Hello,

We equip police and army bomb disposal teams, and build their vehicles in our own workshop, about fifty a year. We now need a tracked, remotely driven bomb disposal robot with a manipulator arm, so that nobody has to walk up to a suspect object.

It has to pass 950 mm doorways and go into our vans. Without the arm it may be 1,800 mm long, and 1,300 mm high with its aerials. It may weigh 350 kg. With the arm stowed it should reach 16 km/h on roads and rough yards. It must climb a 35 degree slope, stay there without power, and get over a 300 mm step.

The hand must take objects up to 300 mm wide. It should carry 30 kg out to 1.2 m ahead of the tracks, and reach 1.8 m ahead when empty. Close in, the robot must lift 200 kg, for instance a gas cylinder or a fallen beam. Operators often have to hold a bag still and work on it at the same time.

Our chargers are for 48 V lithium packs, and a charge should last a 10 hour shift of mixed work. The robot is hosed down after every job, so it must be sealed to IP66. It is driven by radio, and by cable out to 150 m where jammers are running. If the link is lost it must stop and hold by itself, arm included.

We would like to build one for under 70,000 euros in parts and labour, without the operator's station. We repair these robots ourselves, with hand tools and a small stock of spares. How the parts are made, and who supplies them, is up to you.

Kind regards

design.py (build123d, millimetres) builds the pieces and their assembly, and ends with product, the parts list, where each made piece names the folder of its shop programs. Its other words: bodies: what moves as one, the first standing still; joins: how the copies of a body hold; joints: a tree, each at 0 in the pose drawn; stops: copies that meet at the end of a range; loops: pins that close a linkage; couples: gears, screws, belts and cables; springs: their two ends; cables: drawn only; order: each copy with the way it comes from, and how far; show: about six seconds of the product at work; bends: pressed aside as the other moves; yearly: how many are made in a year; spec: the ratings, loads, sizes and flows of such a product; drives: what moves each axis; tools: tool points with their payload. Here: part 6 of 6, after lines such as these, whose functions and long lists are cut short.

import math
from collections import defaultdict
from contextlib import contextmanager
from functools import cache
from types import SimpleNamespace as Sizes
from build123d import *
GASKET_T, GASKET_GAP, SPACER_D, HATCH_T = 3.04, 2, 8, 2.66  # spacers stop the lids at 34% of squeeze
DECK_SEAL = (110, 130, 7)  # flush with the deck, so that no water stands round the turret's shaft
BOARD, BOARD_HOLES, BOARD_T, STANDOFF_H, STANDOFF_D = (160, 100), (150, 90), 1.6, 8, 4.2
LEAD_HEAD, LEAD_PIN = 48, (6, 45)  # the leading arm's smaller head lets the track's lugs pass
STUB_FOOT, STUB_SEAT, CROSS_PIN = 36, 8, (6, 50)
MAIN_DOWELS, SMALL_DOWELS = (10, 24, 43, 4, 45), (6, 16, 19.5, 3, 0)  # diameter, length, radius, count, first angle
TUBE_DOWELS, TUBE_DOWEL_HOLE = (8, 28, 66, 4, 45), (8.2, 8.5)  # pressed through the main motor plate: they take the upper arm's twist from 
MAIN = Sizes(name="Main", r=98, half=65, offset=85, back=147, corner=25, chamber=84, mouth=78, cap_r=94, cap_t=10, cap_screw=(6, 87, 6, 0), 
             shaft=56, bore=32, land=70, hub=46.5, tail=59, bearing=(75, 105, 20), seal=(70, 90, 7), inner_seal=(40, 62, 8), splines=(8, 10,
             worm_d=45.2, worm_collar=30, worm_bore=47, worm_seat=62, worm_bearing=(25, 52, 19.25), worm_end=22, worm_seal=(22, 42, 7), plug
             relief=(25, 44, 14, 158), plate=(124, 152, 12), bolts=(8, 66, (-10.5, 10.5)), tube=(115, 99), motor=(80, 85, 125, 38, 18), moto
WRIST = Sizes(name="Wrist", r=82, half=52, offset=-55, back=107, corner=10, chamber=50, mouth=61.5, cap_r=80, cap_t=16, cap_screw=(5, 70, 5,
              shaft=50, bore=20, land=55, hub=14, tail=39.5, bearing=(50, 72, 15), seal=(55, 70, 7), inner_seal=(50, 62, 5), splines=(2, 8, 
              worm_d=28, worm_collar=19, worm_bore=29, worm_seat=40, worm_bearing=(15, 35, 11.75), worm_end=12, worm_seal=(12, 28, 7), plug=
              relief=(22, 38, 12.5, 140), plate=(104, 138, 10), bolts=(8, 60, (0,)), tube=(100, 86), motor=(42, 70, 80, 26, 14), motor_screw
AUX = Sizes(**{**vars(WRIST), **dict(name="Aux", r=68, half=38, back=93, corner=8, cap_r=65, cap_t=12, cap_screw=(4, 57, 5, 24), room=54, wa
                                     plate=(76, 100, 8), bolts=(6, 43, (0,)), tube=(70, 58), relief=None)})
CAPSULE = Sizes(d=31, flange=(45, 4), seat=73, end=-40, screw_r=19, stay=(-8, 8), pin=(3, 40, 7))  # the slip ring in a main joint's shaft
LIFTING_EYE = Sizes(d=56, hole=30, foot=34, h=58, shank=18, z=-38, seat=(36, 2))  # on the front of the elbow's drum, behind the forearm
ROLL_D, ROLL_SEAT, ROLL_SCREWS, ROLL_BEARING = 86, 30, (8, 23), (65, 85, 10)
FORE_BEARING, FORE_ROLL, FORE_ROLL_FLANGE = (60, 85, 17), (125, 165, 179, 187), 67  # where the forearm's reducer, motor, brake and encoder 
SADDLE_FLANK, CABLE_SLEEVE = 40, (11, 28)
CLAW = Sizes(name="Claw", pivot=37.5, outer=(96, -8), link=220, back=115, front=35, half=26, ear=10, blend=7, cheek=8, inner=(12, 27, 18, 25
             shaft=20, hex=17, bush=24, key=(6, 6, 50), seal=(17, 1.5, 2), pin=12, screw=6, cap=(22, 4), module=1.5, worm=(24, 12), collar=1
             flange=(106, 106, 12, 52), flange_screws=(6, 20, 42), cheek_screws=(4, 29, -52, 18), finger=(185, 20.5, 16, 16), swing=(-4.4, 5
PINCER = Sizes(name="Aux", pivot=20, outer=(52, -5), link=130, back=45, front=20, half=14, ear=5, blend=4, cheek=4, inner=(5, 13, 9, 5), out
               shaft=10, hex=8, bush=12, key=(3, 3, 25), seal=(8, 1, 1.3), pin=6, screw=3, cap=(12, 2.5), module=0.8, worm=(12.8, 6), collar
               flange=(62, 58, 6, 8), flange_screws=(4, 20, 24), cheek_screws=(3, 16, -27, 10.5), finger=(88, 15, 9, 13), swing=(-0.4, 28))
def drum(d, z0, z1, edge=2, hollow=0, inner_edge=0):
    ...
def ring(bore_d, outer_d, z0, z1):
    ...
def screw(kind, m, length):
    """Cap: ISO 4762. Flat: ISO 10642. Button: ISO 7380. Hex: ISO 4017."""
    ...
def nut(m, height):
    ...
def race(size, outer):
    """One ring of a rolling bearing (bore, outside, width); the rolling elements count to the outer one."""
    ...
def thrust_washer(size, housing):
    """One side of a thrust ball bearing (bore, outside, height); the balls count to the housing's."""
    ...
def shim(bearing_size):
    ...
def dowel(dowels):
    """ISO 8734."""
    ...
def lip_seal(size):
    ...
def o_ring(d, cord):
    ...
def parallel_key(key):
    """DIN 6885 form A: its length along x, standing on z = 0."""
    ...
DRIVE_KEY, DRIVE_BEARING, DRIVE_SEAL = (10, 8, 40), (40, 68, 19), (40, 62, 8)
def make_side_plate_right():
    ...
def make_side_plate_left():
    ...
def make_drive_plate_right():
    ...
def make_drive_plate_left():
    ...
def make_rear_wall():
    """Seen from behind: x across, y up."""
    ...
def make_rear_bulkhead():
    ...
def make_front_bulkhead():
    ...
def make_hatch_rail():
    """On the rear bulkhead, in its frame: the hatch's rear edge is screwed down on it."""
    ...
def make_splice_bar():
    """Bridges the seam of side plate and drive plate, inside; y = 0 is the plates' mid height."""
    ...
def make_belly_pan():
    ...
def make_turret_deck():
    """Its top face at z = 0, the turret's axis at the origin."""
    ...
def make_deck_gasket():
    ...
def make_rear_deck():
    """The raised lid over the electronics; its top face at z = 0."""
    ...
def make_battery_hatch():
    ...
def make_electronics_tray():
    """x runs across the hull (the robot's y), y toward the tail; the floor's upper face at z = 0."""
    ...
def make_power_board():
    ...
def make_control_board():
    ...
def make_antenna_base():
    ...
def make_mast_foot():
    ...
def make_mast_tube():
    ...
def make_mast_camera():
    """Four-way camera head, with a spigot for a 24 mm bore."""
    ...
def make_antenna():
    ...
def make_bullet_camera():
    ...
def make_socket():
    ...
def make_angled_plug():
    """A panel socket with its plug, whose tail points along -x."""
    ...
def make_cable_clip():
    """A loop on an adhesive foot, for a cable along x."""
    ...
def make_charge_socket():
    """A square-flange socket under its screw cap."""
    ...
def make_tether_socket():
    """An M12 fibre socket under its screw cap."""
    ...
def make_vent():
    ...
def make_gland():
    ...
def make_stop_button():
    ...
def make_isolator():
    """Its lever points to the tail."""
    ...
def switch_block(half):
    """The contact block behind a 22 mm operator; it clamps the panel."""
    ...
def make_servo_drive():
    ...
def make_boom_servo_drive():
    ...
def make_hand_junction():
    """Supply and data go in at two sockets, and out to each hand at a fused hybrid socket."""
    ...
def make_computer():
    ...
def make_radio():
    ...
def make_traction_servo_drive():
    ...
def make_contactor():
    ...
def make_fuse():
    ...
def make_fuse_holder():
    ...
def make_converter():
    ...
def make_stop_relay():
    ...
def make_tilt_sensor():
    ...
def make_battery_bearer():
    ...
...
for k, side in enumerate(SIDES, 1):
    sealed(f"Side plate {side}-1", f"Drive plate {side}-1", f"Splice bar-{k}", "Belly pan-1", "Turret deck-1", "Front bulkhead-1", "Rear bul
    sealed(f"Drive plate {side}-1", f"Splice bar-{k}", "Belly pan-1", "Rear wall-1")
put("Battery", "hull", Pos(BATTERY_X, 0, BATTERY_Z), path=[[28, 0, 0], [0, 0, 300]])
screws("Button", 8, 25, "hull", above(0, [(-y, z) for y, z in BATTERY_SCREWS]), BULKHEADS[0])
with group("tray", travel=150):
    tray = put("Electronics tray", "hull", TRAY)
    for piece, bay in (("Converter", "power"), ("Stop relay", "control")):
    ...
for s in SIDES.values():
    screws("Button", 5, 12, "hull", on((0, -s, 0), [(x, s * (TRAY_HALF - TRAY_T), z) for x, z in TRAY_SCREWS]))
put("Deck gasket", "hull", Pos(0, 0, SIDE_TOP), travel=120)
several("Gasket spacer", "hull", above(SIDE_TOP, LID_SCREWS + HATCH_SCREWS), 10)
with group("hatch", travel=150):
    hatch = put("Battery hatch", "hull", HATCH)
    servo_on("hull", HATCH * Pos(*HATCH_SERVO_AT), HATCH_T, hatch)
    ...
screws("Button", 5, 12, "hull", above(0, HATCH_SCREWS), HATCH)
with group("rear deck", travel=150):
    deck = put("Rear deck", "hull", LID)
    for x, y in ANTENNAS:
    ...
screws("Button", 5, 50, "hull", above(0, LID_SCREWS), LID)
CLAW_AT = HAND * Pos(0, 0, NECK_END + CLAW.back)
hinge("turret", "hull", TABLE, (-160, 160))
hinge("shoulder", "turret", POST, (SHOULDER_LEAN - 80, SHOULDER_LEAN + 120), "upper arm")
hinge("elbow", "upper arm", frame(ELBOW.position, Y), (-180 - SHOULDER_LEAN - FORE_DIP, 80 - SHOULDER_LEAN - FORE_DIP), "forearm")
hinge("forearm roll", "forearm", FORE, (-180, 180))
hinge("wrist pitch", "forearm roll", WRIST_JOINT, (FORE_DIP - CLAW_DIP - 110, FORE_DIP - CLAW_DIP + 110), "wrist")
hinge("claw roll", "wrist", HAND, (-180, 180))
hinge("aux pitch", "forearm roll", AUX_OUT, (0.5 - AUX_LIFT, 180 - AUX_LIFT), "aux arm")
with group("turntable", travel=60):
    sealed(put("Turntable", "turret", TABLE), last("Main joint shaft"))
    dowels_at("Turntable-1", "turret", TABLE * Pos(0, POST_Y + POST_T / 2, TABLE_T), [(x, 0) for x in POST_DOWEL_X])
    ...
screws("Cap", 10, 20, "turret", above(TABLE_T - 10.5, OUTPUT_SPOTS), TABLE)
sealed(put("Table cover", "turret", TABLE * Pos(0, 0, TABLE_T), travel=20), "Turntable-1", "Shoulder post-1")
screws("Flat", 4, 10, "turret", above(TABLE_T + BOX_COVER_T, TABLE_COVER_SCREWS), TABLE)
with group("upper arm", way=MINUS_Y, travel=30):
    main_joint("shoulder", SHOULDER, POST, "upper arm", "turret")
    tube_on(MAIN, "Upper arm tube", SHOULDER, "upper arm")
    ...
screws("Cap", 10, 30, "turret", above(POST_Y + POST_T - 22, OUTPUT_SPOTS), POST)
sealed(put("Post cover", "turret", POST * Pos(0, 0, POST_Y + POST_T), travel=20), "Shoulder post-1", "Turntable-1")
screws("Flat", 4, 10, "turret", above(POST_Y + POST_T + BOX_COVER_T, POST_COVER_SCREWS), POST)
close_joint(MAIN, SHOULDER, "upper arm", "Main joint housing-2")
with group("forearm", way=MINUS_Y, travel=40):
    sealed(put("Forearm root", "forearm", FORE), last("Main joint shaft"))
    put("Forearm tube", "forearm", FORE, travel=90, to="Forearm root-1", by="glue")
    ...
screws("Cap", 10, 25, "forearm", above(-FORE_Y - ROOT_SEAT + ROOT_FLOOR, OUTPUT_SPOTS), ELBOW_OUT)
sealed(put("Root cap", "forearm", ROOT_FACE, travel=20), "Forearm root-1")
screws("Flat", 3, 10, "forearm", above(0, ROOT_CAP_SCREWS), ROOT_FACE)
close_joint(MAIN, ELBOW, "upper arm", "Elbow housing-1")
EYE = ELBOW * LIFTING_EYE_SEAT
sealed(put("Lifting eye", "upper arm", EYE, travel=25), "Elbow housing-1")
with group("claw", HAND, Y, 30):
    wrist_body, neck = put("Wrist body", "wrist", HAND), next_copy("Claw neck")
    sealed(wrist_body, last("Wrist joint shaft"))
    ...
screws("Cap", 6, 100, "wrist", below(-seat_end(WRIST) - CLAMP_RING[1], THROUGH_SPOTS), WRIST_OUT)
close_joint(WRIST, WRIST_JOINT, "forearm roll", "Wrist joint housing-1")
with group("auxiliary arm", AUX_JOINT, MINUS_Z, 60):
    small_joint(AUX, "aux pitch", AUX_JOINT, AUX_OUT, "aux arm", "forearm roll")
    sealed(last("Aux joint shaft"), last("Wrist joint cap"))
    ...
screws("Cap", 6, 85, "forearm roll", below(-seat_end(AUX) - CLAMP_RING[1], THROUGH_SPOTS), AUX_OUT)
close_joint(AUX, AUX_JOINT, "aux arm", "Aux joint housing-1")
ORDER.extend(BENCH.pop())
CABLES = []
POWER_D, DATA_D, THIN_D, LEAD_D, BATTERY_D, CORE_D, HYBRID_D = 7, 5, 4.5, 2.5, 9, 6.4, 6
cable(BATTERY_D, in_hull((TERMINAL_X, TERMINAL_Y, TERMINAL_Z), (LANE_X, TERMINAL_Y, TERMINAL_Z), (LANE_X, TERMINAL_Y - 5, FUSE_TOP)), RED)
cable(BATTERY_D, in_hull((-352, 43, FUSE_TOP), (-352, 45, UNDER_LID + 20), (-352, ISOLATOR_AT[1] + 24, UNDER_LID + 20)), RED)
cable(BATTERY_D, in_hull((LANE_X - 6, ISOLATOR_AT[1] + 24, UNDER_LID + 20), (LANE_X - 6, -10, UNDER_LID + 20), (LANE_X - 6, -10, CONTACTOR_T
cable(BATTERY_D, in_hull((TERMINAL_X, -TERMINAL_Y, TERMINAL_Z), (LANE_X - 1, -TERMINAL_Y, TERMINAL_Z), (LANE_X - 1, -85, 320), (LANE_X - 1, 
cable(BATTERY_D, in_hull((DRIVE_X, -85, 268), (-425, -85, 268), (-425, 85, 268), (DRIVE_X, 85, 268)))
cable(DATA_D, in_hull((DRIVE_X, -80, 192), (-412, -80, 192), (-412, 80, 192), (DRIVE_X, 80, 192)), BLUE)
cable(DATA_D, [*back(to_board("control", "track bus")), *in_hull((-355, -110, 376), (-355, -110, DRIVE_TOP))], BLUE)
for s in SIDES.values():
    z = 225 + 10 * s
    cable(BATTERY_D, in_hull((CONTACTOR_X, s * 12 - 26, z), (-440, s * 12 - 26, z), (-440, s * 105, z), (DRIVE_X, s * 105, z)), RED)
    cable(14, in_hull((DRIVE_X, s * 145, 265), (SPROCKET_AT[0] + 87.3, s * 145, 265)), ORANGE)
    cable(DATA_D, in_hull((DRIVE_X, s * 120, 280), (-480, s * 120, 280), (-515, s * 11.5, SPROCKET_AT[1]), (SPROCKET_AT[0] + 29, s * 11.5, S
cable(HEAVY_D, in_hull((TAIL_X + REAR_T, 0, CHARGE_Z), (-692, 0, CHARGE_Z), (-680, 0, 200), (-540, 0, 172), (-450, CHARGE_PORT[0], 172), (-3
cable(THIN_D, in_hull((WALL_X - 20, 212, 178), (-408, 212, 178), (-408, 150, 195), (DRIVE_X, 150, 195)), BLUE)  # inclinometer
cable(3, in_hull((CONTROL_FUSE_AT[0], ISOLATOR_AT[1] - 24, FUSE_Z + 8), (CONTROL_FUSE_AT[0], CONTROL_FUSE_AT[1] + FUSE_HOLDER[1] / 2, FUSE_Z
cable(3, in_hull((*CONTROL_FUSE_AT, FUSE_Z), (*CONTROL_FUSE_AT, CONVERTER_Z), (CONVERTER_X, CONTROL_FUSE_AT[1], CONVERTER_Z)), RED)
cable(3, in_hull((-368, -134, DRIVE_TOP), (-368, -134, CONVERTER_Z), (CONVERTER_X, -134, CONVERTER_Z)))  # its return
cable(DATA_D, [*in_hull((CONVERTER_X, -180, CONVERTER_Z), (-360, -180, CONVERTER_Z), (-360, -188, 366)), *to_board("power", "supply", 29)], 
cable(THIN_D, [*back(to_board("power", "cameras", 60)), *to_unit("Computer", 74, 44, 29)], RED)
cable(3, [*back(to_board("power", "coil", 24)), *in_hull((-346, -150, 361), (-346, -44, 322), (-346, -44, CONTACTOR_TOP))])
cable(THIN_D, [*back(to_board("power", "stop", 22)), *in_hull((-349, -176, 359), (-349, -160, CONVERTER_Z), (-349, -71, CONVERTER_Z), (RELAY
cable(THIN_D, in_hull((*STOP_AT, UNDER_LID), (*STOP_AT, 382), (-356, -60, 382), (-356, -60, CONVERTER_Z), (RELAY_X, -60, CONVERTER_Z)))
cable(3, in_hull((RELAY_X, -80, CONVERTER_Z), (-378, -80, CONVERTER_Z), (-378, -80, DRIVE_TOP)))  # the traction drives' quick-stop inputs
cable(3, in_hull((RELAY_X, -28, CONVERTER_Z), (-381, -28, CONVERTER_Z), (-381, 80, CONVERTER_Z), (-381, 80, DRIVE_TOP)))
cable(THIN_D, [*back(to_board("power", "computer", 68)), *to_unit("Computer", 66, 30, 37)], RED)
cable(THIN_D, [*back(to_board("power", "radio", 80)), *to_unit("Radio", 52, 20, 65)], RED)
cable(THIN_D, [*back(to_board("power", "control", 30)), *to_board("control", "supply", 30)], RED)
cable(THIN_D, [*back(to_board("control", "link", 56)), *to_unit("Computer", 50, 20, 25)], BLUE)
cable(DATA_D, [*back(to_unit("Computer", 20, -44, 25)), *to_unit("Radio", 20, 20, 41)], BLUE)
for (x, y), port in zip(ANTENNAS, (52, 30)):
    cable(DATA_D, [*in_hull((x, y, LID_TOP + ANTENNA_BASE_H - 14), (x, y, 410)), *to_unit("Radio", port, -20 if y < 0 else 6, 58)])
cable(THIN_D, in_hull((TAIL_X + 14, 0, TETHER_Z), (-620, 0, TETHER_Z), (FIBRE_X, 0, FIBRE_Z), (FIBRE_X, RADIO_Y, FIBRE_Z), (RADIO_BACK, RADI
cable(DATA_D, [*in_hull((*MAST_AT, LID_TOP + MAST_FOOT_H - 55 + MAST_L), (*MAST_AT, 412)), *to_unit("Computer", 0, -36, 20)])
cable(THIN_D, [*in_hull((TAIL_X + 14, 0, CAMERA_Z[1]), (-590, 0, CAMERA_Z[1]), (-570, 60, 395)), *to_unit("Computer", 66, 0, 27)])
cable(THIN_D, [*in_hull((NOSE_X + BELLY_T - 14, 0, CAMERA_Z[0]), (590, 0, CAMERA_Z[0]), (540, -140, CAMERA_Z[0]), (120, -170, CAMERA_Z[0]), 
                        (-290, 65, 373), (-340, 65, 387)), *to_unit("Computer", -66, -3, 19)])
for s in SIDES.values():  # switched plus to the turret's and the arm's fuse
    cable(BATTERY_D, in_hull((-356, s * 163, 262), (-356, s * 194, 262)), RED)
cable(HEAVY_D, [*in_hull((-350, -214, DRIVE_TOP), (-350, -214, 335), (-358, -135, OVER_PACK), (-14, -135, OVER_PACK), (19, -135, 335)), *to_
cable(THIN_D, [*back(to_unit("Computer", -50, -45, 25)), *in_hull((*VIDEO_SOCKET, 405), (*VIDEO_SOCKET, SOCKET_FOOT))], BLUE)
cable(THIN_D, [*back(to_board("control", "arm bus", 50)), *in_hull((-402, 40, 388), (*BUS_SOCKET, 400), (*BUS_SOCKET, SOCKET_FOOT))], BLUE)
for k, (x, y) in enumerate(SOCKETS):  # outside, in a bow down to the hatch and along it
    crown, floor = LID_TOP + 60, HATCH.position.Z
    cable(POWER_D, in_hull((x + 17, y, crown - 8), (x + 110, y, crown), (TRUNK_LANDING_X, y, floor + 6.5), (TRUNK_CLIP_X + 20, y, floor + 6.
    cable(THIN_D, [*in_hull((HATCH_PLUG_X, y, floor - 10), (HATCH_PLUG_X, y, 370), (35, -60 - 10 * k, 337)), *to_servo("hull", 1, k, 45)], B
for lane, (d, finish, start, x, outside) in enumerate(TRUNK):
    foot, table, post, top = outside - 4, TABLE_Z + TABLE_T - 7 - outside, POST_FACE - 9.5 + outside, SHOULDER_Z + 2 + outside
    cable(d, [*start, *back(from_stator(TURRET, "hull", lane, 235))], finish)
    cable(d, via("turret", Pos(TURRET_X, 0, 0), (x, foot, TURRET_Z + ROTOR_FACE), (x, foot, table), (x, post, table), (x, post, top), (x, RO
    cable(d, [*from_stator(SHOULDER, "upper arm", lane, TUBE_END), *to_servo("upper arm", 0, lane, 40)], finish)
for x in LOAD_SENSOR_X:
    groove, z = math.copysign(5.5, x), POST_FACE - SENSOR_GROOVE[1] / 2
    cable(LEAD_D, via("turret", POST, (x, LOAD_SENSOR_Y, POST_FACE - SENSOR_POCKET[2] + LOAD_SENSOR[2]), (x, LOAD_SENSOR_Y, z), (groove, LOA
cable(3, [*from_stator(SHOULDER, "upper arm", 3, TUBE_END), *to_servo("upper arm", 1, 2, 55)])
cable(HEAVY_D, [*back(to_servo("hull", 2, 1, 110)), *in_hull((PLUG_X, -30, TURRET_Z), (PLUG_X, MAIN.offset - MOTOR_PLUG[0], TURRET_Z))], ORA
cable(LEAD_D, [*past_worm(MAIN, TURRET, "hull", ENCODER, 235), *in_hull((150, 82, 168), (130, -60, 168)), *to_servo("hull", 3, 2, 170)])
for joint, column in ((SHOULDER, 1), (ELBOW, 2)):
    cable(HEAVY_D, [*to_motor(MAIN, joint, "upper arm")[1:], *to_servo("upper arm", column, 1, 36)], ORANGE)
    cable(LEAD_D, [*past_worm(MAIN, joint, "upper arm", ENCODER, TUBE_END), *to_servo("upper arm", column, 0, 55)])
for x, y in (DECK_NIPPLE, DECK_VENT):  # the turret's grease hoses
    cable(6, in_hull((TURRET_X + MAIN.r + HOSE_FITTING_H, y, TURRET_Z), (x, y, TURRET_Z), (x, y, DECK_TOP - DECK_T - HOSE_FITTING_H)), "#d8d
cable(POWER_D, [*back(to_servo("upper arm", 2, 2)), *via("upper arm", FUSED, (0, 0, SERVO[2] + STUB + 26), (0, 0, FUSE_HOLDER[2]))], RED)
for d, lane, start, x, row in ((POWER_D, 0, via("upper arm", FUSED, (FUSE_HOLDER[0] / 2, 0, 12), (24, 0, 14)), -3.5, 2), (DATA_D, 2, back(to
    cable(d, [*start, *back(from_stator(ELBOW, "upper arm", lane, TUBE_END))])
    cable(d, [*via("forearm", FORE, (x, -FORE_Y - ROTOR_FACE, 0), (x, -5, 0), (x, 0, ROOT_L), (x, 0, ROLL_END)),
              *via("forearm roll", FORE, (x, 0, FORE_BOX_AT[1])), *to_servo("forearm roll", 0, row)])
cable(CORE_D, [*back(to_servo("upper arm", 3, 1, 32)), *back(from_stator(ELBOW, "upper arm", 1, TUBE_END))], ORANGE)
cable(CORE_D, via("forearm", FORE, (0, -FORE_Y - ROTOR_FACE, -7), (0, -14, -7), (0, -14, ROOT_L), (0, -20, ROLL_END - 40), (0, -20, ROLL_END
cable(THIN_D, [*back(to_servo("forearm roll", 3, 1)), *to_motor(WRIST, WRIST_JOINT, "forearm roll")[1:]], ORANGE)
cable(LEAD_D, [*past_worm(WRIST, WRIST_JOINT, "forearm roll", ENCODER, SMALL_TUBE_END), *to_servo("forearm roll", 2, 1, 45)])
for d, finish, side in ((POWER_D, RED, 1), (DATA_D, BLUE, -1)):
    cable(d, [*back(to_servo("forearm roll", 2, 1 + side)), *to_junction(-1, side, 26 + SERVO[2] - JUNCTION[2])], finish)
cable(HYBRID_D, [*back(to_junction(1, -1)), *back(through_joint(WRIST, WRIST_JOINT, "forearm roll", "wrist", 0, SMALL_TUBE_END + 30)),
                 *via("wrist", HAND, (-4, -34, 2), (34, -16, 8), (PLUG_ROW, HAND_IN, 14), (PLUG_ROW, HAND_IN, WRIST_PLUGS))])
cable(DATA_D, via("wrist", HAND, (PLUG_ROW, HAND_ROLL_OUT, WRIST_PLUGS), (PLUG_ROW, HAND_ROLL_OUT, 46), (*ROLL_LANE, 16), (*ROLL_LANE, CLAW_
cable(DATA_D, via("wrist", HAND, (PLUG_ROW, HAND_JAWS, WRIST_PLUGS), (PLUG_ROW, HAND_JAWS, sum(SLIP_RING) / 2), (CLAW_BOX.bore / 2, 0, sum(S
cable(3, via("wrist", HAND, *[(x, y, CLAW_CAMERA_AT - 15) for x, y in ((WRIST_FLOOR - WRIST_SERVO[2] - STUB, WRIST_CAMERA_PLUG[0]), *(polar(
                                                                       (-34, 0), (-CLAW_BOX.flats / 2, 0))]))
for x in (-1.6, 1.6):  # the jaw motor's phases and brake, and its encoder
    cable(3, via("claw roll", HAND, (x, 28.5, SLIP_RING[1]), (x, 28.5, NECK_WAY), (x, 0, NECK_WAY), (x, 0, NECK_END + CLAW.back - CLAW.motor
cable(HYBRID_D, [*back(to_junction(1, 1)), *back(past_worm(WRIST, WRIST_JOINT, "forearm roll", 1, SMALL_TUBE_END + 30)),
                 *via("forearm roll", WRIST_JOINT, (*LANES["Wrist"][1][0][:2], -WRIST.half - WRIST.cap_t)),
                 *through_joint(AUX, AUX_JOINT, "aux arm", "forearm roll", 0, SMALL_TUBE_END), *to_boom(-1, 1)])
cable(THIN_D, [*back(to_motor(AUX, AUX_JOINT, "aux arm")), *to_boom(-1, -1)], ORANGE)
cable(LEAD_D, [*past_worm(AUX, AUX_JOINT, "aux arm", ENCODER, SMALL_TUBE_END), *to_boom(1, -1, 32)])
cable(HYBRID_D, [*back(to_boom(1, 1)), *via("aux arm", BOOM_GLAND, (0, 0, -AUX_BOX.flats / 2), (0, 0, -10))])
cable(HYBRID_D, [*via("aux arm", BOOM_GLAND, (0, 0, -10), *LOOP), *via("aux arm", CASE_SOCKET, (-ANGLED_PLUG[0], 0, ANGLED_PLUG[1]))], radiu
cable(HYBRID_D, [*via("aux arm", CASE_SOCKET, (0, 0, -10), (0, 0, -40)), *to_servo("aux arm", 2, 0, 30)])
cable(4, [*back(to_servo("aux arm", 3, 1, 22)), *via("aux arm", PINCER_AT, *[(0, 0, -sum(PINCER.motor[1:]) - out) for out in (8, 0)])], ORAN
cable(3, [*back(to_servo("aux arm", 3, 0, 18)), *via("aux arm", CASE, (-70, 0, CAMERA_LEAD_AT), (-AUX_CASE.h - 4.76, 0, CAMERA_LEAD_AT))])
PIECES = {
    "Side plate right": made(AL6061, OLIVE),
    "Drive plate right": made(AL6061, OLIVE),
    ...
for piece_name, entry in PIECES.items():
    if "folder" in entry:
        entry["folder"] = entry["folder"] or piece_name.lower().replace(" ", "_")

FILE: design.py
if __name__ == "__main__":
    assembly = Compound(children=[
        *[place * make_side_plate_right() for place in PLACES["Side plate right"]],  # Side plate right
        *[place * make_drive_plate_right() for place in PLACES["Drive plate right"]],  # Drive plate right
        *[place * make_splice_bar() for place in PLACES["Splice bar"]],  # Splice bar
        *[place * make_traction_gearbox() for place in PLACES["Traction gearbox"]],  # Traction gearbox
        *[place * make_traction_output() for place in PLACES["Traction output"]],  # Traction output
        *[place * make_traction_motor() for place in PLACES["Traction motor"]],  # Traction motor
        *[place * make_traction_brake() for place in PLACES["Traction brake"]],  # Traction brake
        *[place * make_traction_encoder() for place in PLACES["Traction encoder"]],  # Traction encoder
        *[place * make_rear_bulkhead() for place in PLACES["Rear bulkhead"]],  # Rear bulkhead
        *[place * make_hatch_rail() for place in PLACES["Hatch rail"]],  # Hatch rail
        *[place * make_traction_servo_drive() for place in PLACES["Traction servo drive"]],  # Traction servo drive
        *[place * make_contactor() for place in PLACES["Contactor"]],  # Contactor
        *[place * make_fuse() for place in PLACES["Main fuse"]],  # Main fuse
        *[place * make_fuse() for place in PLACES["Arm fuse"]],  # Arm fuse
        *[place * make_front_bulkhead() for place in PLACES["Front bulkhead"]],  # Front bulkhead
        *[place * make_main_joint_housing() for place in PLACES["Main joint housing"]],  # Main joint housing
        *[place * make_output_cover() for place in PLACES["Output cover"]],  # Output cover
        *[place * lip_seal(MAIN.seal) for place in PLACES["Seal 70x90x7"]],  # Seal 70x90x7
        *[place * make_main_joint_shaft() for place in PLACES["Main joint shaft"]],  # Main joint shaft
        *[place * dowel(MAIN_DOWELS) for place in PLACES["Dowel 10x24"]],  # Dowel 10x24
        *[place * dowel(TUBE_DOWELS) for place in PLACES["Dowel 8x28"]],  # Dowel 8x28
        *[place * race(MAIN.bearing, False) for place in PLACES["32915 inner ring"]],  # 32915 inner ring
        *[place * race(MAIN.bearing, True) for place in PLACES["32915 outer ring"]],  # 32915 outer ring
        *[place * make_main_worm_wheel() for place in PLACES["Main worm wheel"]],  # Main worm wheel
        *[place * make_main_joint_cap() for place in PLACES["Main joint cap"]],  # Main joint cap
        *[place * make_sun_bush() for place in PLACES["Sun bush"]],  # Sun bush
        *[place * encoder_ring(MAIN) for place in PLACES["Main encoder ring"]],  # Main encoder ring
        *[place * make_sun_washer() for place in PLACES["Sun washer"]],  # Sun washer
        *[place * encoder_head(MAIN) for place in PLACES["Main encoder head"]],  # Main encoder head
        *[place * worm(MAIN) for place in PLACES["Main worm"]],  # Main worm
        *[place * race(MAIN.worm_bearing, False) for place in PLACES["32205B inner ring"]],  # 32205B inner ring
        *[place * race(MAIN.worm_bearing, True) for place in PLACES["32205B outer ring"]],  # 32205B outer ring
        *[place * shim(MAIN.worm_bearing) for place in PLACES["Shim 52"]],  # Shim 52
        *[place * make_main_worm_plug() for place in PLACES["Main worm plug"]],  # Main worm plug
        *[place * make_main_motor_plate() for place in PLACES["Main motor plate"]],  # Main motor plate
        *[place * gearhead(MAIN) for place in PLACES["Main gearhead"]],  # Main gearhead
        *[place * gearhead_output(MAIN) for place in PLACES["Main gearhead output"]],  # Main gearhead output
        *[place * motor_stage(MAIN, 1) for place in PLACES["Main motor"]],  # Main motor
        *[place * motor_stage(MAIN, 2) for place in PLACES["Main brake"]],  # Main brake
        *[place * motor_stage(MAIN, 3) for place in PLACES["Main motor encoder"]],  # Main motor encoder
        *[place * make_turret_deck() for place in PLACES["Turret deck"]],  # Turret deck
        *[place * make_rear_wall() for place in PLACES["Rear wall"]],  # Rear wall
        *[place * make_bullet_camera() for place in PLACES["Hull camera"]],  # Hull camera
        *[place * make_side_plate_left() for place in PLACES["Side plate left"]],  # Side plate left
        *[place * make_drive_plate_left() for place in PLACES["Drive plate left"]],  # Drive plate left
        *[place * make_lifting_boss() for place in PLACES["Lifting boss"]],  # Lifting boss
        *[place * make_tensioner_bracket() for place in PLACES["Tensioner bracket"]],  # Tensioner bracket
        *[place * make_idler_arm() for place in PLACES["Idler arm"]],  # Idler arm
        *[place * make_wheel_axle() for place in PLACES["Wheel axle"]],  # Wheel axle
        *[place * race(WHEEL_BEARING, False) for place in PLACES["6005 inner ring"]],  # 6005 inner ring
        *[place * race(WHEEL_BEARING, True) for place in PLACES["6005 outer ring"]],  # 6005 outer ring
        *[place * make_large_wheel() for place in PLACES["Large wheel"]],  # Large wheel
        *[place * make_large_tyre() for place in PLACES["Large tyre"]],  # Large tyre
        *[place * make_hub_cap() for place in PLACES["Hub cap"]],  # Hub cap
        *[place * make_clamp_washer() for place in PLACES["Clamp washer"]],  # Clamp washer
        *[place * nut(10, 8.4) for place in PLACES["Nut M10"]],  # Nut M10
        *[place * make_pivot_housing() for place in PLACES["Pivot housing"]],  # Pivot housing
        *[place * make_pivot_bush() for place in PLACES["Pivot bush"]],  # Pivot bush
        *[place * make_swing_arm_right() for place in PLACES["Swing arm right"]],  # Swing arm right
        *[place * make_pivot_shaft() for place in PLACES["Pivot shaft"]],  # Pivot shaft
        *[place * ring(3.6, CROSS_PIN[0], -CROSS_PIN[1], 0) for place in PLACES["Spring pin 6x50"]],  # Spring pin 6x50
        *[place * o_ring(*PIVOT_SEAL) for place in PLACES["O-ring 21x2"]],  # O-ring 21x2
        *[place * make_damper_body() for place in PLACES["Damper body"]],  # Damper body
        *[place * make_damper_knob() for place in PLACES["Damper knob"]],  # Damper knob
        *[place * make_damper_rod() for place in PLACES["Damper rod"]],  # Damper rod
        *[place * make_strut_spring() for place in PLACES["Strut spring"]],  # Strut spring
        *[place * make_spring_seat() for place in PLACES["Spring seat"]],  # Spring seat
        *[place * make_strut_bracket() for place in PLACES["Strut bracket"]],  # Strut bracket
        *[place * make_road_wheel() for place in PLACES["Road wheel"]],  # Road wheel
        *[place * make_road_tyre() for place in PLACES["Road tyre"]],  # Road tyre
        *[place * make_guide_wheel() for place in PLACES["Guide wheel"]],  # Guide wheel
        *[place * make_roller_bracket() for place in PLACES["Roller bracket"]],  # Roller bracket
        *[place * make_roller_stub() for place in PLACES["Roller stub"]],  # Roller stub
        *[place * make_roller() for place in PLACES["Roller"]],  # Roller
        *[place * make_roller_tyre() for place in PLACES["Roller tyre"]],  # Roller tyre
        *[place * race(ROLLER_BEARING, False) for place in PLACES["6004 inner ring"]],  # 6004 inner ring
        *[place * race(ROLLER_BEARING, True) for place in PLACES["6004 outer ring"]],  # 6004 outer ring
        *[place * make_roller_cap() for place in PLACES["Roller cap"]],  # Roller cap
        *[place * make_drive_shaft() for place in PLACES["Drive shaft"]],  # Drive shaft
        *[place * race(DRIVE_BEARING, False) for place in PLACES["32008 inner ring"]],  # 32008 inner ring
        *[place * race(DRIVE_BEARING, True) for place in PLACES["32008 outer ring"]],  # 32008 outer ring
        *[place * shim(DRIVE_BEARING) for place in PLACES["Shim 68"]],  # Shim 68
        *[place * make_shaft_carrier() for place in PLACES["Shaft carrier"]],  # Shaft carrier
        *[place * lip_seal(DRIVE_SEAL) for place in PLACES["Seal 40x62x8"]],  # Seal 40x62x8
        *[place * parallel_key(DRIVE_KEY) for place in PLACES["Key 10x8x40"]],  # Key 10x8x40
        *[place * make_sprocket_cage() for place in PLACES["Sprocket cage"]],  # Sprocket cage
        *[place * make_sprocket_rim() for place in PLACES["Sprocket rim"]],  # Sprocket rim
        *[place * make_sprocket_hub() for place in PLACES["Sprocket hub"]],  # Sprocket hub
        *[place * make_track() for place in PLACES["Track"]],  # Track
        *[place * make_swing_arm_left() for place in PLACES["Swing arm left"]],  # Swing arm left
        *[place * make_belly_pan() for place in PLACES["Belly pan"]],  # Belly pan
        *[place * nut(12, 6) for place in PLACES["Thin nut M12"]],  # Thin nut M12
        *[place * make_battery() for place in PLACES["Battery"]],  # Battery
        *[place * make_electronics_tray() for place in PLACES["Electronics tray"]],  # Electronics tray
        *[place * make_computer() for place in PLACES["Computer"]],  # Computer
        *[place * make_radio() for place in PLACES["Radio"]],  # Radio
        *[place * ring(3, STANDOFF_D, 0, STANDOFF_H) for place in PLACES["Standoff M3x8"]],  # Standoff M3x8
        *[place * make_power_board() for place in PLACES["Power board"]],  # Power board
        *[place * make_control_board() for place in PLACES["Control board"]],  # Control board
        *[place * make_deck_gasket() for place in PLACES["Deck gasket"]],  # Deck gasket
        *[place * ring(5.3, SPACER_D, 0, GASKET_GAP) for place in PLACES["Gasket spacer"]],  # Gasket spacer
        *[place * make_battery_hatch() for place in PLACES["Battery hatch"]],  # Battery hatch
        *[place * make_servo_drive() for place in PLACES["Servo drive"]],  # Servo drive
        *[place * make_gland() for place in PLACES["Gland M12"]],  # Gland M12
        *[place * make_rear_deck() for place in PLACES["Rear deck"]],  # Rear deck
        *[place * make_antenna_base() for place in PLACES["Antenna base"]],  # Antenna base
        *[place * make_antenna() for place in PLACES["Antenna"]],  # Antenna
        *[place * make_mast_foot() for place in PLACES["Mast foot"]],  # Mast foot
        *[place * make_mast_tube() for place in PLACES["Mast tube"]],  # Mast tube
        *[place * make_mast_camera() for place in PLACES["Mast camera"]],  # Mast camera
        *[place * make_socket() for place in PLACES["Deck socket"]],  # Deck socket
        *[place * make_vent() for place in PLACES["Vent"]],  # Vent
        *[place * make_stop_button() for place in PLACES["Stop switch"]],  # Stop switch
        *[place * switch_block(17) for place in PLACES["Stop contacts"]],  # Stop contacts
        *[place * make_isolator() for place in PLACES["Isolator switch"]],  # Isolator switch
        *[place * switch_block(24) for place in PLACES["Isolator contacts"]],  # Isolator contacts
        *[place * make_turntable() for place in PLACES["Turntable"]],  # Turntable
        *[place * make_shoulder_post() for place in PLACES["Shoulder post"]],  # Shoulder post
        *[place * make_table_cover() for place in PLACES["Table cover"]],  # Table cover
        *[place * make_upper_arm_tube() for place in PLACES["Upper arm tube"]],  # Upper arm tube
        *[place * make_upper_arm_box() for place in PLACES["Upper arm box"]],  # Upper arm box
        *[place * make_upper_arm_gasket() for place in PLACES["Upper arm gasket"]],  # Upper arm gasket
        *[place * make_upper_arm_cover() for place in PLACES["Upper arm cover"]],  # Upper arm cover
        *[place * make_upper_arm_drive_cover() for place in PLACES["Upper arm drive cover"]],  # Upper arm drive cover
        *[place * make_post_cover() for place in PLACES["Post cover"]],  # Post cover
        *[place * make_forearm_root() for place in PLACES["Forearm root"]],  # Forearm root
        *[place * make_forearm_tube() for place in PLACES["Forearm tube"]],  # Forearm tube
        *[place * make_forearm_box() for place in PLACES["Forearm box"]],  # Forearm box
        *[place * make_roll_sleeve() for place in PLACES["Roll sleeve"]],  # Roll sleeve
        *[place * make_roll_spindle() for place in PLACES["Roll spindle"]],  # Roll spindle
        *[place * race(ROLL_BEARING, False) for place in PLACES["6813 inner ring"]],  # 6813 inner ring
        *[place * race(ROLL_BEARING, True) for place in PLACES["6813 outer ring"]],  # 6813 outer ring
        *[place * lip_seal(ROLL_SEAL) for place in PLACES["Seal 70x85x8"]],  # Seal 70x85x8
        *[place * dowel(SMALL_DOWELS) for place in PLACES["Dowel 6x16"]],  # Dowel 6x16
        *[place * make_roll_reducer() for place in PLACES["Roll reducer"]],  # Roll reducer
        *[place * make_roll_output() for place in PLACES["Roll output"]],  # Roll output
        *[place * hand_stage(1) for place in PLACES["Roll motor"]],  # Roll motor
        *[place * hand_stage(2) for place in PLACES["Roll brake"]],  # Roll brake
        *[place * hand_stage(3) for place in PLACES["Roll encoder"]],  # Roll encoder
        *[place * make_wrist_joint_housing() for place in PLACES["Wrist joint housing"]],  # Wrist joint housing
        *[place * lip_seal(WRIST.seal) for place in PLACES["Seal 55x70x7"]],  # Seal 55x70x7
        *[place * make_wrist_joint_shaft() for place in PLACES["Wrist joint shaft"]],  # Wrist joint shaft
        *[place * race(WRIST.bearing, False) for place in PLACES["32910 inner ring"]],  # 32910 inner ring
        *[place * race(WRIST.bearing, True) for place in PLACES["32910 outer ring"]],  # 32910 outer ring
        *[place * make_small_worm_wheel() for place in PLACES["Small worm wheel"]],  # Small worm wheel
        *[place * make_wrist_joint_cap() for place in PLACES["Wrist joint cap"]],  # Wrist joint cap
        *[place * make_small_clamp_ring() for place in PLACES["Small clamp ring"]],  # Small clamp ring
        *[place * encoder_ring(WRIST) for place in PLACES["Small encoder ring"]],  # Small encoder ring
        *[place * worm(WRIST) for place in PLACES["Wrist worm"]],  # Wrist worm
        *[place * race(WRIST.worm_bearing, False) for place in PLACES["30202 inner ring"]],  # 30202 inner ring
        *[place * race(WRIST.worm_bearing, True) for place in PLACES["30202 outer ring"]],  # 30202 outer ring
        *[place * shim(WRIST.worm_bearing) for place in PLACES["Shim 35"]],  # Shim 35
        *[place * make_wrist_worm_plug() for place in PLACES["Wrist worm plug"]],  # Wrist worm plug
        *[place * make_wrist_motor_plate() for place in PLACES["Wrist motor plate"]],  # Wrist motor plate

        *[place * gearhead(WRIST) for place in PLACES["Small gearhead"]],  # Small gearhead
        *[place * gearhead_output(WRIST) for place in PLACES["Small gearhead output"]],  # Small gearhead output
        *[place * motor_stage(WRIST, 1) for place in PLACES["Small motor"]],  # Small motor
        *[place * motor_stage(WRIST, 2) for place in PLACES["Small brake"]],  # Small brake
        *[place * motor_stage(WRIST, 3) for place in PLACES["Small motor encoder"]],  # Small motor encoder
        *[place * make_wrist_tube() for place in PLACES["Wrist tube"]],  # Wrist tube
        *[place * make_forearm_gasket() for place in PLACES["Forearm gasket"]],  # Forearm gasket
        *[place * make_forearm_cover() for place in PLACES["Forearm cover"]],  # Forearm cover
        *[place * make_forearm_drive_cover() for place in PLACES["Forearm drive cover"]],  # Forearm drive cover
        *[place * make_forearm_rest_cover() for place in PLACES["Forearm rest cover"]],  # Forearm rest cover
        *[place * make_boom_rest() for place in PLACES["Boom rest"]],  # Boom rest
        *[place * make_root_cap() for place in PLACES["Root cap"]],  # Root cap
        *[place * make_wrist_body() for place in PLACES["Wrist body"]],  # Wrist body
        *[place * make_claw_neck() for place in PLACES["Claw neck"]],  # Claw neck
        *[place * make_slip_ring_stator() for place in PLACES["Slip ring stator"]],  # Slip ring stator
        *[place * make_slip_ring_rotor() for place in PLACES["Slip ring rotor"]],  # Slip ring rotor
        *[place * lip_seal(CLAW_SEAL) for place in PLACES["Seal 65x85x5"]],  # Seal 65x85x5
        *[place * make_roll_can() for place in PLACES["Roll can"]],  # Roll can
        *[place * make_wrist_gasket() for place in PLACES["Wrist gasket"]],  # Wrist gasket
        *[place * make_wrist_lid() for place in PLACES["Wrist lid"]],  # Wrist lid
        *[place * make_claw_camera() for place in PLACES["Claw camera"]],  # Claw camera
        *[place * make_claw_gripper_body() for place in PLACES["Claw gripper body"]],  # Claw gripper body
        *[place * jaw_worm(CLAW) for place in PLACES["Claw jaw worm"]],  # Claw jaw worm
        *[place * thrust_washer(CLAW.bearing, False) for place in PLACES["Claw thrust shaft washer"]],  # Claw thrust shaft washer
        *[place * thrust_washer(CLAW.bearing, True) for place in PLACES["Claw thrust housing washer"]],  # Claw thrust housing washer
        *[place * make_claw_thrust_bar() for place in PLACES["Claw thrust bar"]],  # Claw thrust bar
        *[place * jaw_gearhead(CLAW) for place in PLACES["Claw jaw gearhead"]],  # Claw jaw gearhead
        *[place * jaw_output(CLAW) for place in PLACES["Claw jaw gearhead output"]],  # Claw jaw gearhead output
        *[place * jaw_motor(CLAW) for place in PLACES["Claw jaw motor"]],  # Claw jaw motor
        *[place * make_claw_jaw_shaft() for place in PLACES["Claw jaw shaft"]],  # Claw jaw shaft
        *[place * parallel_key(CLAW.key) for place in PLACES["Key 6x6x50"]],  # Key 6x6x50
        *[place * jaw_wheel(CLAW) for place in PLACES["Claw jaw wheel"]],  # Claw jaw wheel
        *[place * o_ring(*CLAW.seal[:2]) for place in PLACES["O-ring 17x1.5"]],  # O-ring 17x1.5
        *[place * make_claw_gripper_cheek() for place in PLACES["Claw gripper cheek"]],  # Claw gripper cheek
        *[place * make_claw_jaw_bush() for place in PLACES["Claw jaw bush"]],  # Claw jaw bush
        *[place * make_claw_inner_link() for place in PLACES["Claw inner link"]],  # Claw inner link
        *[place * make_claw_shaft_cap() for place in PLACES["Claw shaft cap"]],  # Claw shaft cap
        *[place * make_claw_finger() for place in PLACES["Claw finger"]],  # Claw finger
        *[place * make_finger_pad() for place in PLACES["Finger pad"]],  # Finger pad
        *[place * make_claw_outer_link() for place in PLACES["Claw outer link"]],  # Claw outer link
        *[place * make_claw_inner_pin() for place in PLACES["Claw inner pin"]],  # Claw inner pin
        *[place * make_claw_pin_cap() for place in PLACES["Claw pin cap"]],  # Claw pin cap
        *[place * make_claw_outer_pin() for place in PLACES["Claw outer pin"]],  # Claw outer pin
        *[place * shim(WRIST.bearing) for place in PLACES["Shim 72"]],  # Shim 72
        *[place * encoder_head(WRIST) for place in PLACES["Small encoder head"]],  # Small encoder head
        *[place * make_aux_joint_housing() for place in PLACES["Aux joint housing"]],  # Aux joint housing
        *[place * make_aux_joint_shaft() for place in PLACES["Aux joint shaft"]],  # Aux joint shaft
        *[place * make_aux_joint_cap() for place in PLACES["Aux joint cap"]],  # Aux joint cap
        *[place * worm(AUX) for place in PLACES["Aux worm"]],  # Aux worm
        *[place * make_aux_worm_plug() for place in PLACES["Aux worm plug"]],  # Aux worm plug
        *[place * make_aux_motor_plate() for place in PLACES["Aux motor plate"]],  # Aux motor plate
        *[place * make_cable_bush() for place in PLACES["Cable bush"]],  # Cable bush
        *[place * make_boom_tube() for place in PLACES["Boom tube"]],  # Boom tube
        *[place * make_boom_box() for place in PLACES["Boom box"]],  # Boom box
        *[place * make_boom_barrel() for place in PLACES["Boom barrel"]],  # Boom barrel
        *[place * make_barrel_plug() for place in PLACES["Barrel plug"]],  # Barrel plug
        *[place * make_boom_gasket() for place in PLACES["Boom gasket"]],  # Boom gasket
        *[place * make_boom_cover() for place in PLACES["Boom cover"]],  # Boom cover
        *[place * make_saddle() for place in PLACES["Saddle"]],  # Saddle
        *[place * make_aux_case() for place in PLACES["Aux case"]],  # Aux case
        *[place * make_aux_gripper_body() for place in PLACES["Aux gripper body"]],  # Aux gripper body
        *[place * jaw_worm(PINCER) for place in PLACES["Aux jaw worm"]],  # Aux jaw worm
        *[place * thrust_washer(PINCER.bearing, False) for place in PLACES["Aux thrust shaft washer"]],  # Aux thrust shaft washer
        *[place * thrust_washer(PINCER.bearing, True) for place in PLACES["Aux thrust housing washer"]],  # Aux thrust housing washer
        *[place * make_aux_thrust_bar() for place in PLACES["Aux thrust bar"]],  # Aux thrust bar
        *[place * jaw_gearhead(PINCER) for place in PLACES["Aux jaw gearhead"]],  # Aux jaw gearhead
        *[place * jaw_output(PINCER) for place in PLACES["Aux jaw gearhead output"]],  # Aux jaw gearhead output
        *[place * jaw_motor(PINCER) for place in PLACES["Aux jaw motor"]],  # Aux jaw motor
        *[place * make_aux_jaw_shaft() for place in PLACES["Aux jaw shaft"]],  # Aux jaw shaft
        *[place * parallel_key(PINCER.key) for place in PLACES["Key 3x3x25"]],  # Key 3x3x25
        *[place * jaw_wheel(PINCER) for place in PLACES["Aux jaw wheel"]],  # Aux jaw wheel
        *[place * o_ring(*PINCER.seal[:2]) for place in PLACES["O-ring 8x1"]],  # O-ring 8x1
        *[place * make_aux_gripper_cheek() for place in PLACES["Aux gripper cheek"]],  # Aux gripper cheek
        *[place * make_aux_jaw_bush() for place in PLACES["Aux jaw bush"]],  # Aux jaw bush
        *[place * make_aux_inner_link() for place in PLACES["Aux inner link"]],  # Aux inner link
        *[place * make_aux_shaft_cap() for place in PLACES["Aux shaft cap"]],  # Aux shaft cap
        *[place * make_aux_finger() for place in PLACES["Aux finger"]],  # Aux finger
        *[place * make_aux_fingertip() for place in PLACES["Aux fingertip"]],  # Aux fingertip
        *[place * make_aux_outer_link() for place in PLACES["Aux outer link"]],  # Aux outer link
        *[place * make_aux_inner_pin() for place in PLACES["Aux inner pin"]],  # Aux inner pin
        *[place * make_aux_pin_cap() for place in PLACES["Aux pin cap"]],  # Aux pin cap
        *[place * make_aux_outer_pin() for place in PLACES["Aux outer pin"]],  # Aux outer pin
        *[place * make_aux_gasket() for place in PLACES["Aux gasket"]],  # Aux gasket
        *[place * make_aux_lid() for place in PLACES["Aux lid"]],  # Aux lid
        *[place * make_aux_camera() for place in PLACES["Aux camera"]],  # Aux camera
        *[place * make_lead_arm_right() for place in PLACES["Lead arm right"]],  # Lead arm right
        *[place * make_lead_arm_left() for place in PLACES["Lead arm left"]],  # Lead arm left
        *[place * make_lead_spring() for place in PLACES["Lead spring"]],  # Lead spring
        *[place * ring(3.6, LEAD_PIN[0], -LEAD_PIN[1], 0) for place in PLACES["Spring pin 6x45"]],  # Spring pin 6x45
        *[place * make_bump_stop() for place in PLACES["Bump stop"]],  # Bump stop
        *[place * make_eye_sleeve() for place in PLACES["Eye sleeve"]],  # Eye sleeve
        *[place * make_battery_bearer() for place in PLACES["Battery bearer"]],  # Battery bearer
        *[place * make_charge_socket() for place in PLACES["Charge socket"]],  # Charge socket
        *[place * make_converter() for place in PLACES["Converter"]],  # Converter
        *[place * make_fuse() for place in PLACES["Turret fuse"]],  # Turret fuse
        *[place * make_fuse_holder() for place in PLACES["Control fuse"]],  # Control fuse
        *[place * make_fuse_holder() for place in PLACES["Forearm fuse"]],  # Forearm fuse
        *[place * make_hand_junction() for place in PLACES["Hand junction"]],  # Hand junction
        *[place * make_tilt_sensor() for place in PLACES["Tilt sensor"]],  # Tilt sensor
        *[place * make_load_sensor() for place in PLACES["Load sensor"]],  # Load sensor
        *[place * make_small_bearing_seat() for place in PLACES["Small bearing seat"]],  # Small bearing seat
        *[place * make_grease_nipple() for place in PLACES["Grease nipple"]],  # Grease nipple
        *[place * lip_seal(DECK_SEAL) for place in PLACES["Seal 110x130x7"]],  # Seal 110x130x7
        *[place * lip_seal(WRIST.inner_seal) for place in PLACES["Seal 50x62x5"]],  # Seal 50x62x5
        *[place * lip_seal(MAIN.worm_seal) for place in PLACES["Seal 22x42x7"]],  # Seal 22x42x7
        *[place * lip_seal(WRIST.worm_seal) for place in PLACES["Seal 12x28x7"]],  # Seal 12x28x7
        *[place * race(FORE_BEARING, False) for place in PLACES["32912 inner ring"]],  # 32912 inner ring
        *[place * race(FORE_BEARING, True) for place in PLACES["32912 outer ring"]],  # 32912 outer ring
        *[place * shim(FORE_BEARING) for place in PLACES["Shim 85"]],  # Shim 85
        *[place * make_forearm_reducer() for place in PLACES["Forearm reducer"]],  # Forearm reducer
        *[place * make_forearm_output() for place in PLACES["Forearm output"]],  # Forearm output
        *[place * forearm_stage(1) for place in PLACES["Forearm motor"]],  # Forearm motor
        *[place * forearm_stage(2) for place in PLACES["Forearm brake"]],  # Forearm brake
        *[place * forearm_stage(3) for place in PLACES["Forearm encoder"]],  # Forearm encoder
        *[place * make_wrist_servo_drive() for place in PLACES["Wrist servo drive"]],  # Wrist servo drive
        *[place * jaw_brake(CLAW) for place in PLACES["Claw jaw brake"]],  # Claw jaw brake
        *[place * jaw_brake(PINCER) for place in PLACES["Aux jaw brake"]],  # Aux jaw brake
        *[place * make_angled_plug() for place in PLACES["Hatch socket"]],  # Hatch socket
        *[place * make_cable_clip() for place in PLACES["Cable clip"]],  # Cable clip
        *[place * make_hose_fitting() for place in PLACES["Hose fitting"]],  # Hose fitting
        *[place * lip_seal(PIVOT_WIPER) for place in PLACES["Seal 30x40x7"]],  # Seal 30x40x7
        *[place * make_roller_spacer() for place in PLACES["Roller spacer"]],  # Roller spacer
        *[place * make_planet_carrier() for place in PLACES["Planet carrier"]],  # Planet carrier
        *[place * make_ring_gear() for place in PLACES["Ring gear"]],  # Ring gear
        *[place * make_elbow_housing() for place in PLACES["Elbow housing"]],  # Elbow housing
        *[place * make_lifting_eye() for place in PLACES["Lifting eye"]],  # Lifting eye
        *[place * make_capsule_rotor() for place in PLACES["Joint slip ring rotor"]],  # Joint slip ring rotor
        *[place * make_capsule_stator() for place in PLACES["Joint slip ring stator"]],  # Joint slip ring stator
        *[place * ring(1.8, CAPSULE.pin[0], 0, CAPSULE.pin[1]) for place in PLACES["Spring pin 3x40"]],  # Spring pin 3x40
        *[place * make_motor_plug() for place in PLACES["Motor plug"]],  # Motor plug
        *[place * worm_bush(CLAW) for place in PLACES["Claw worm bush"]],  # Claw worm bush
        *[place * worm_bush(PINCER) for place in PLACES["Aux worm bush"]],  # Aux worm bush
        *[place * make_boom_servo_drive() for place in PLACES["Boom servo drive"]],  # Boom servo drive
        *[place * make_stop_relay() for place in PLACES["Stop relay"]],  # Stop relay
        *[place * make_angled_plug() for place in PLACES["Case socket"]],  # Case socket
        *[place * drum(CABLE_SLEEVE[0], -CABLE_SLEEVE[1] / 2, CABLE_SLEEVE[1] / 2, 1.5, HYBRID_D) for place in PLACES["Cable sleeve"]],  # Cable sleeve
        *[place * make_tether_socket() for place in PLACES["Tether socket"]],  # Tether socket
        *[place * screw("Button", 3, 8) for place in PLACES["Button screw M3x8"]],  # Button screw M3x8
        *[place * screw("Button", 4, 10) for place in PLACES["Button screw M4x10"]],  # Button screw M4x10
        *[place * screw("Button", 5, 12) for place in PLACES["Button screw M5x12"]],  # Button screw M5x12
        *[place * screw("Button", 5, 50) for place in PLACES["Button screw M5x50"]],  # Button screw M5x50
        *[place * screw("Button", 6, 8) for place in PLACES["Button screw M6x8"]],  # Button screw M6x8
        *[place * screw("Button", 6, 12) for place in PLACES["Button screw M6x12"]],  # Button screw M6x12
        *[place * screw("Button", 6, 16) for place in PLACES["Button screw M6x16"]],  # Button screw M6x16
        *[place * screw("Button", 6, 25) for place in PLACES["Button screw M6x25"]],  # Button screw M6x25
        *[place * screw("Button", 8, 25) for place in PLACES["Button screw M8x25"]],  # Button screw M8x25
        *[place * screw("Cap", 3, 10) for place in PLACES["Cap screw M3x10"]],  # Cap screw M3x10
        *[place * screw("Cap", 4, 10) for place in PLACES["Cap screw M4x10"]],  # Cap screw M4x10
        *[place * screw("Cap", 4, 12) for place in PLACES["Cap screw M4x12"]],  # Cap screw M4x12
        *[place * screw("Cap", 4, 16) for place in PLACES["Cap screw M4x16"]],  # Cap screw M4x16
        *[place * screw("Cap", 5, 20) for place in PLACES["Cap screw M5x20"]],  # Cap screw M5x20
        *[place * screw("Cap", 5, 35) for place in PLACES["Cap screw M5x35"]],  # Cap screw M5x35
        *[place * screw("Cap", 6, 8) for place in PLACES["Cap screw M6x8"]],  # Cap screw M6x8
        *[place * screw("Cap", 6, 16) for place in PLACES["Cap screw M6x16"]],  # Cap screw M6x16
        *[place * screw("Cap", 6, 20) for place in PLACES["Cap screw M6x20"]],  # Cap screw M6x20
        *[place * screw("Cap", 6, 25) for place in PLACES["Cap screw M6x25"]],  # Cap screw M6x25
        *[place * screw("Cap", 6, 30) for place in PLACES["Cap screw M6x30"]],  # Cap screw M6x30
        *[place * screw("Cap", 6, 85) for place in PLACES["Cap screw M6x85"]],  # Cap screw M6x85
        *[place * screw("Cap", 6, 90) for place in PLACES["Cap screw M6x90"]],  # Cap screw M6x90
        *[place * screw("Cap", 6, 100) for place in PLACES["Cap screw M6x100"]],  # Cap screw M6x100
        *[place * screw("Cap", 8, 25) for place in PLACES["Cap screw M8x25"]],  # Cap screw M8x25
        *[place * screw("Cap", 8, 30) for place in PLACES["Cap screw M8x30"]],  # Cap screw M8x30
        *[place * screw("Cap", 8, 35) for place in PLACES["Cap screw M8x35"]],  # Cap screw M8x35
        *[place * screw("Cap", 8, 40) for place in PLACES["Cap screw M8x40"]],  # Cap screw M8x40
        *[place * screw("Cap", 8, 45) for place in PLACES["Cap screw M8x45"]],  # Cap screw M8x45
        *[place * screw("Cap", 10, 20) for place in PLACES["Cap screw M10x20"]],  # Cap screw M10x20
        *[place * screw("Cap", 10, 25) for place in PLACES["Cap screw M10x25"]],  # Cap screw M10x25
        *[place * screw("Cap", 10, 30) for place in PLACES["Cap screw M10x30"]],  # Cap screw M10x30
        *[place * screw("Cap", 12, 70) for place in PLACES["Cap screw M12x70"]],  # Cap screw M12x70
        *[place * screw("Flat", 3, 8) for place in PLACES["Flat screw M3x8"]],  # Flat screw M3x8
        *[place * screw("Flat", 3, 10) for place in PLACES["Flat screw M3x10"]],  # Flat screw M3x10
        *[place * screw("Flat", 3, 12) for place in PLACES["Flat screw M3x12"]],  # Flat screw M3x12
        *[place * screw("Flat", 4, 10) for place in PLACES["Flat screw M4x10"]],  # Flat screw M4x10
        *[place * screw("Flat", 4, 12) for place in PLACES["Flat screw M4x12"]],  # Flat screw M4x12
        *[place * screw("Flat", 4, 16) for place in PLACES["Flat screw M4x16"]],  # Flat screw M4x16
        *[place * screw("Flat", 4, 20) for place in PLACES["Flat screw M4x20"]],  # Flat screw M4x20
        *[place * screw("Flat", 4, 25) for place in PLACES["Flat screw M4x25"]],  # Flat screw M4x25
        *[place * screw("Flat", 4, 30) for place in PLACES["Flat screw M4x30"]],  # Flat screw M4x30
        *[place * screw("Flat", 5, 10) for place in PLACES["Flat screw M5x10"]],  # Flat screw M5x10
        *[place * screw("Flat", 5, 25) for place in PLACES["Flat screw M5x25"]],  # Flat screw M5x25
        *[place * screw("Flat", 6, 16) for place in PLACES["Flat screw M6x16"]],  # Flat screw M6x16
        *[place * screw("Flat", 6, 20) for place in PLACES["Flat screw M6x20"]],  # Flat screw M6x20
        *[place * screw("Flat", 6, 25) for place in PLACES["Flat screw M6x25"]],  # Flat screw M6x25
        *[place * screw("Flat", 6, 30) for place in PLACES["Flat screw M6x30"]],  # Flat screw M6x30
        *[place * screw("Flat", 8, 20) for place in PLACES["Flat screw M8x20"]],  # Flat screw M8x20
        *[place * screw("Flat", 8, 45) for place in PLACES["Flat screw M8x45"]],  # Flat screw M8x45
        *[place * screw("Flat", 10, 25) for place in PLACES["Flat screw M10x25"]],  # Flat screw M10x25
        *[place * screw("Hex", 10, 55) for place in PLACES["Hex screw M10x55"]],  # Hex screw M10x55
    ])

product = {
    "name": "Tracked bomb disposal robot",
    "yearly": 50,
    "pieces": PIECES,
    "bodies": dict(BODIES),
    "joins": JOINS,
    "joints": JOINTS,
    "stops": STOPS,
    "loops": LOOPS,
    "couples": COUPLES,
    "springs": SPRINGS,
    "bends": BENDS,
    "drives": DRIVES,

    # Rails: 48 V, 200 A from the battery, through main fuse, isolator and contactor, to both traction servo drives (80 A each), and from their terminals to
    #   - the turret's fuse, 35 A, and 2 x 4 mm2 to the drive under the hatch: turret (24 A, 33 peak);
    #   - the arm's fuse, 80 A, and the slip rings of turret and shoulder (three ways of 30 A and three ETFE leads of 4 mm2 to a pole) to the drive in the
    #     upper arm, which has a 100 A socket for each pole: shoulder, elbow (24 A each, 33 peak) and forearm roll (6 A, 9 peak);
    #   - from there the forearm's fuse, 25 A, the elbow's slip ring and 2 x 2.5 mm2 (16 A, 22 peak) to the drive in the second forearm box: wrist pitch;
    #   - from there supply and data to the hand junction, whose two fuses of 10 A each feed a hybrid cable (2 x 1 mm2, CAN, video). One goes to the drive in the
    #     wrist's lid: claw roll, claw jaws and claw camera (6 A, 9 peak). The other goes to the drive in the boom's box: auxiliary pitch, and on through the
    #     gland to the socket and drive of the auxiliary case: jaws and camera (5 A in all, 7 peak). Tracks and arm never take their full power together.
    #   48 V from the isolator, through the 5 A fuse beside it, to the converter: 12 V, 12 A, of which 5 A are used. The power board fuses it for computer (2.1 A),
    #   radio (1.3 A), hull and mast cameras (0.8 A), stop relay (0.2 A), the contactor's coil (0.5 A) and the control board (0.1 A), which makes its own 5 V and 3.3 V.
    #   Charging: 54.6 V, 20 A from the socket in the rear wall, by 2 x 4 mm2, to the pack's fused port, which is dead until a charger answers.
    # Stop button and lost link (category 1, SS1): either drops the stop relay. Its instant contacts start the drives' quick stop, a ramp of 1.5 s from any speed;
    #   2 s later its delayed contact opens the contactor, which cuts all drives and drops the brakes at standstill. The hull's and the mast's video stay on.
    # Traction motors, brakes and encoders: their own servo drive, one motor cable and one brake and encoder cable each; track bus from the control board.
    # Arm motors: each one's cable carries phases, brake and motor encoder; each ring encoder has a thin lead to the same drive.
    #   The claw's jaws take 11 of the slip ring's 12 ways: 3 phases, 2 for the brake and 6 for the encoder.
    # Sensors: the inclinometer hangs on the track bus; the post's two load sensors reach the upper arm's drive through the shoulder's slip ring.
    # Data: arm bus (CAN) and video leave by the two deck sockets, and run on from the hatch's drive in one cable, through the slip rings and from drive to drive.
    #   Hull and mast cameras go to the computer, which passes them their supply, and the antennas to the radio.
    #   Control by cable: the 200 m fibre tether plugs into the rear wall's socket, whose pigtail goes to the radio's fibre port.
    "cables": CABLES,
    # The claw grips with 450 N. The drives carry 30 kg in every pose (the forearm roll 230 N m at worst), and the controller lifts no more in the claw.
    # Loads up to 200 kg hang by a shackle from the elbow's lifting eye, so that they pass neither jaws nor wrist nor elbow gears.
    # The hull sets reach and speed. From the post's load sensors, the joints' angles and the inclinometer, the controller knows the margin: how far the centre
    # of gravity lies inside the end road wheels and the tracks' middles. It stops every move that would leave less than 100. On level ground that lets the
    # empty claw go 2.4 m ahead of the turret (2.25 to the side), 10 kg 2.15 (2.05) and 30 kg 1.75 (1.7); on the eye, with the forearm folded back, 100 kg go
    # to 0.8 and 200 kg to 0.5. Only the empty claw may go on at a creep to 2.6, with a margin of 60.
    # The tracks stay braked under a margin of 150. From there they run 0.25 m/s, from 200 0.5 m/s, from 300 1 m/s, and 5 m/s with the arm stowed and empty:
    # at these speeds it stays on its tracks even if the supply fails and both brakes fall with no ramp (3,050 N).
    # The controller also keeps the links apart; the ranges are each axis's own
    "tools": [{"on": "Claw finger-1", "at": spot(CLAW_AT, (0, 0, CLAW.link + 110)), "payload_kg": 30}],
    "order": ORDER,
    "show": [
        {"move": {"claw jaws": 45, "shoulder": 38, "elbow": -10, "wrist pitch": 15, "claw roll": 90, "right sprocket": 180, "left sprocket": 180}, "seconds": 2},
        {"move": {"claw jaws": 5}, "seconds": 0.8},
        {"move": {"turret": 60, "shoulder": 10, "elbow": -15, "wrist pitch": 10, "forearm roll": 30, "claw roll": 0, "aux pitch": 150, "aux jaws": 25}, "seconds": 2},
        {"move": {"turret": 0, "shoulder": 0, "elbow": 0, "wrist pitch": 0, "forearm roll": 0, "aux pitch": 0, "aux jaws": 0, "claw jaws": 0, "right sprocket": 0, "left sprocket": 0}, "seconds": 2},
    ],
    "spec": {"grams": 350000, "volts": 48, "ip": 66, "run_hours": 10, "loads": [{"on": "Lifting eye-1", "newtons": 1962, "way": [0, 0, -1], "at": spot(EYE, (0, 0, LIFTING_EYE.h - LIFTING_EYE.d / 2))}]},
}
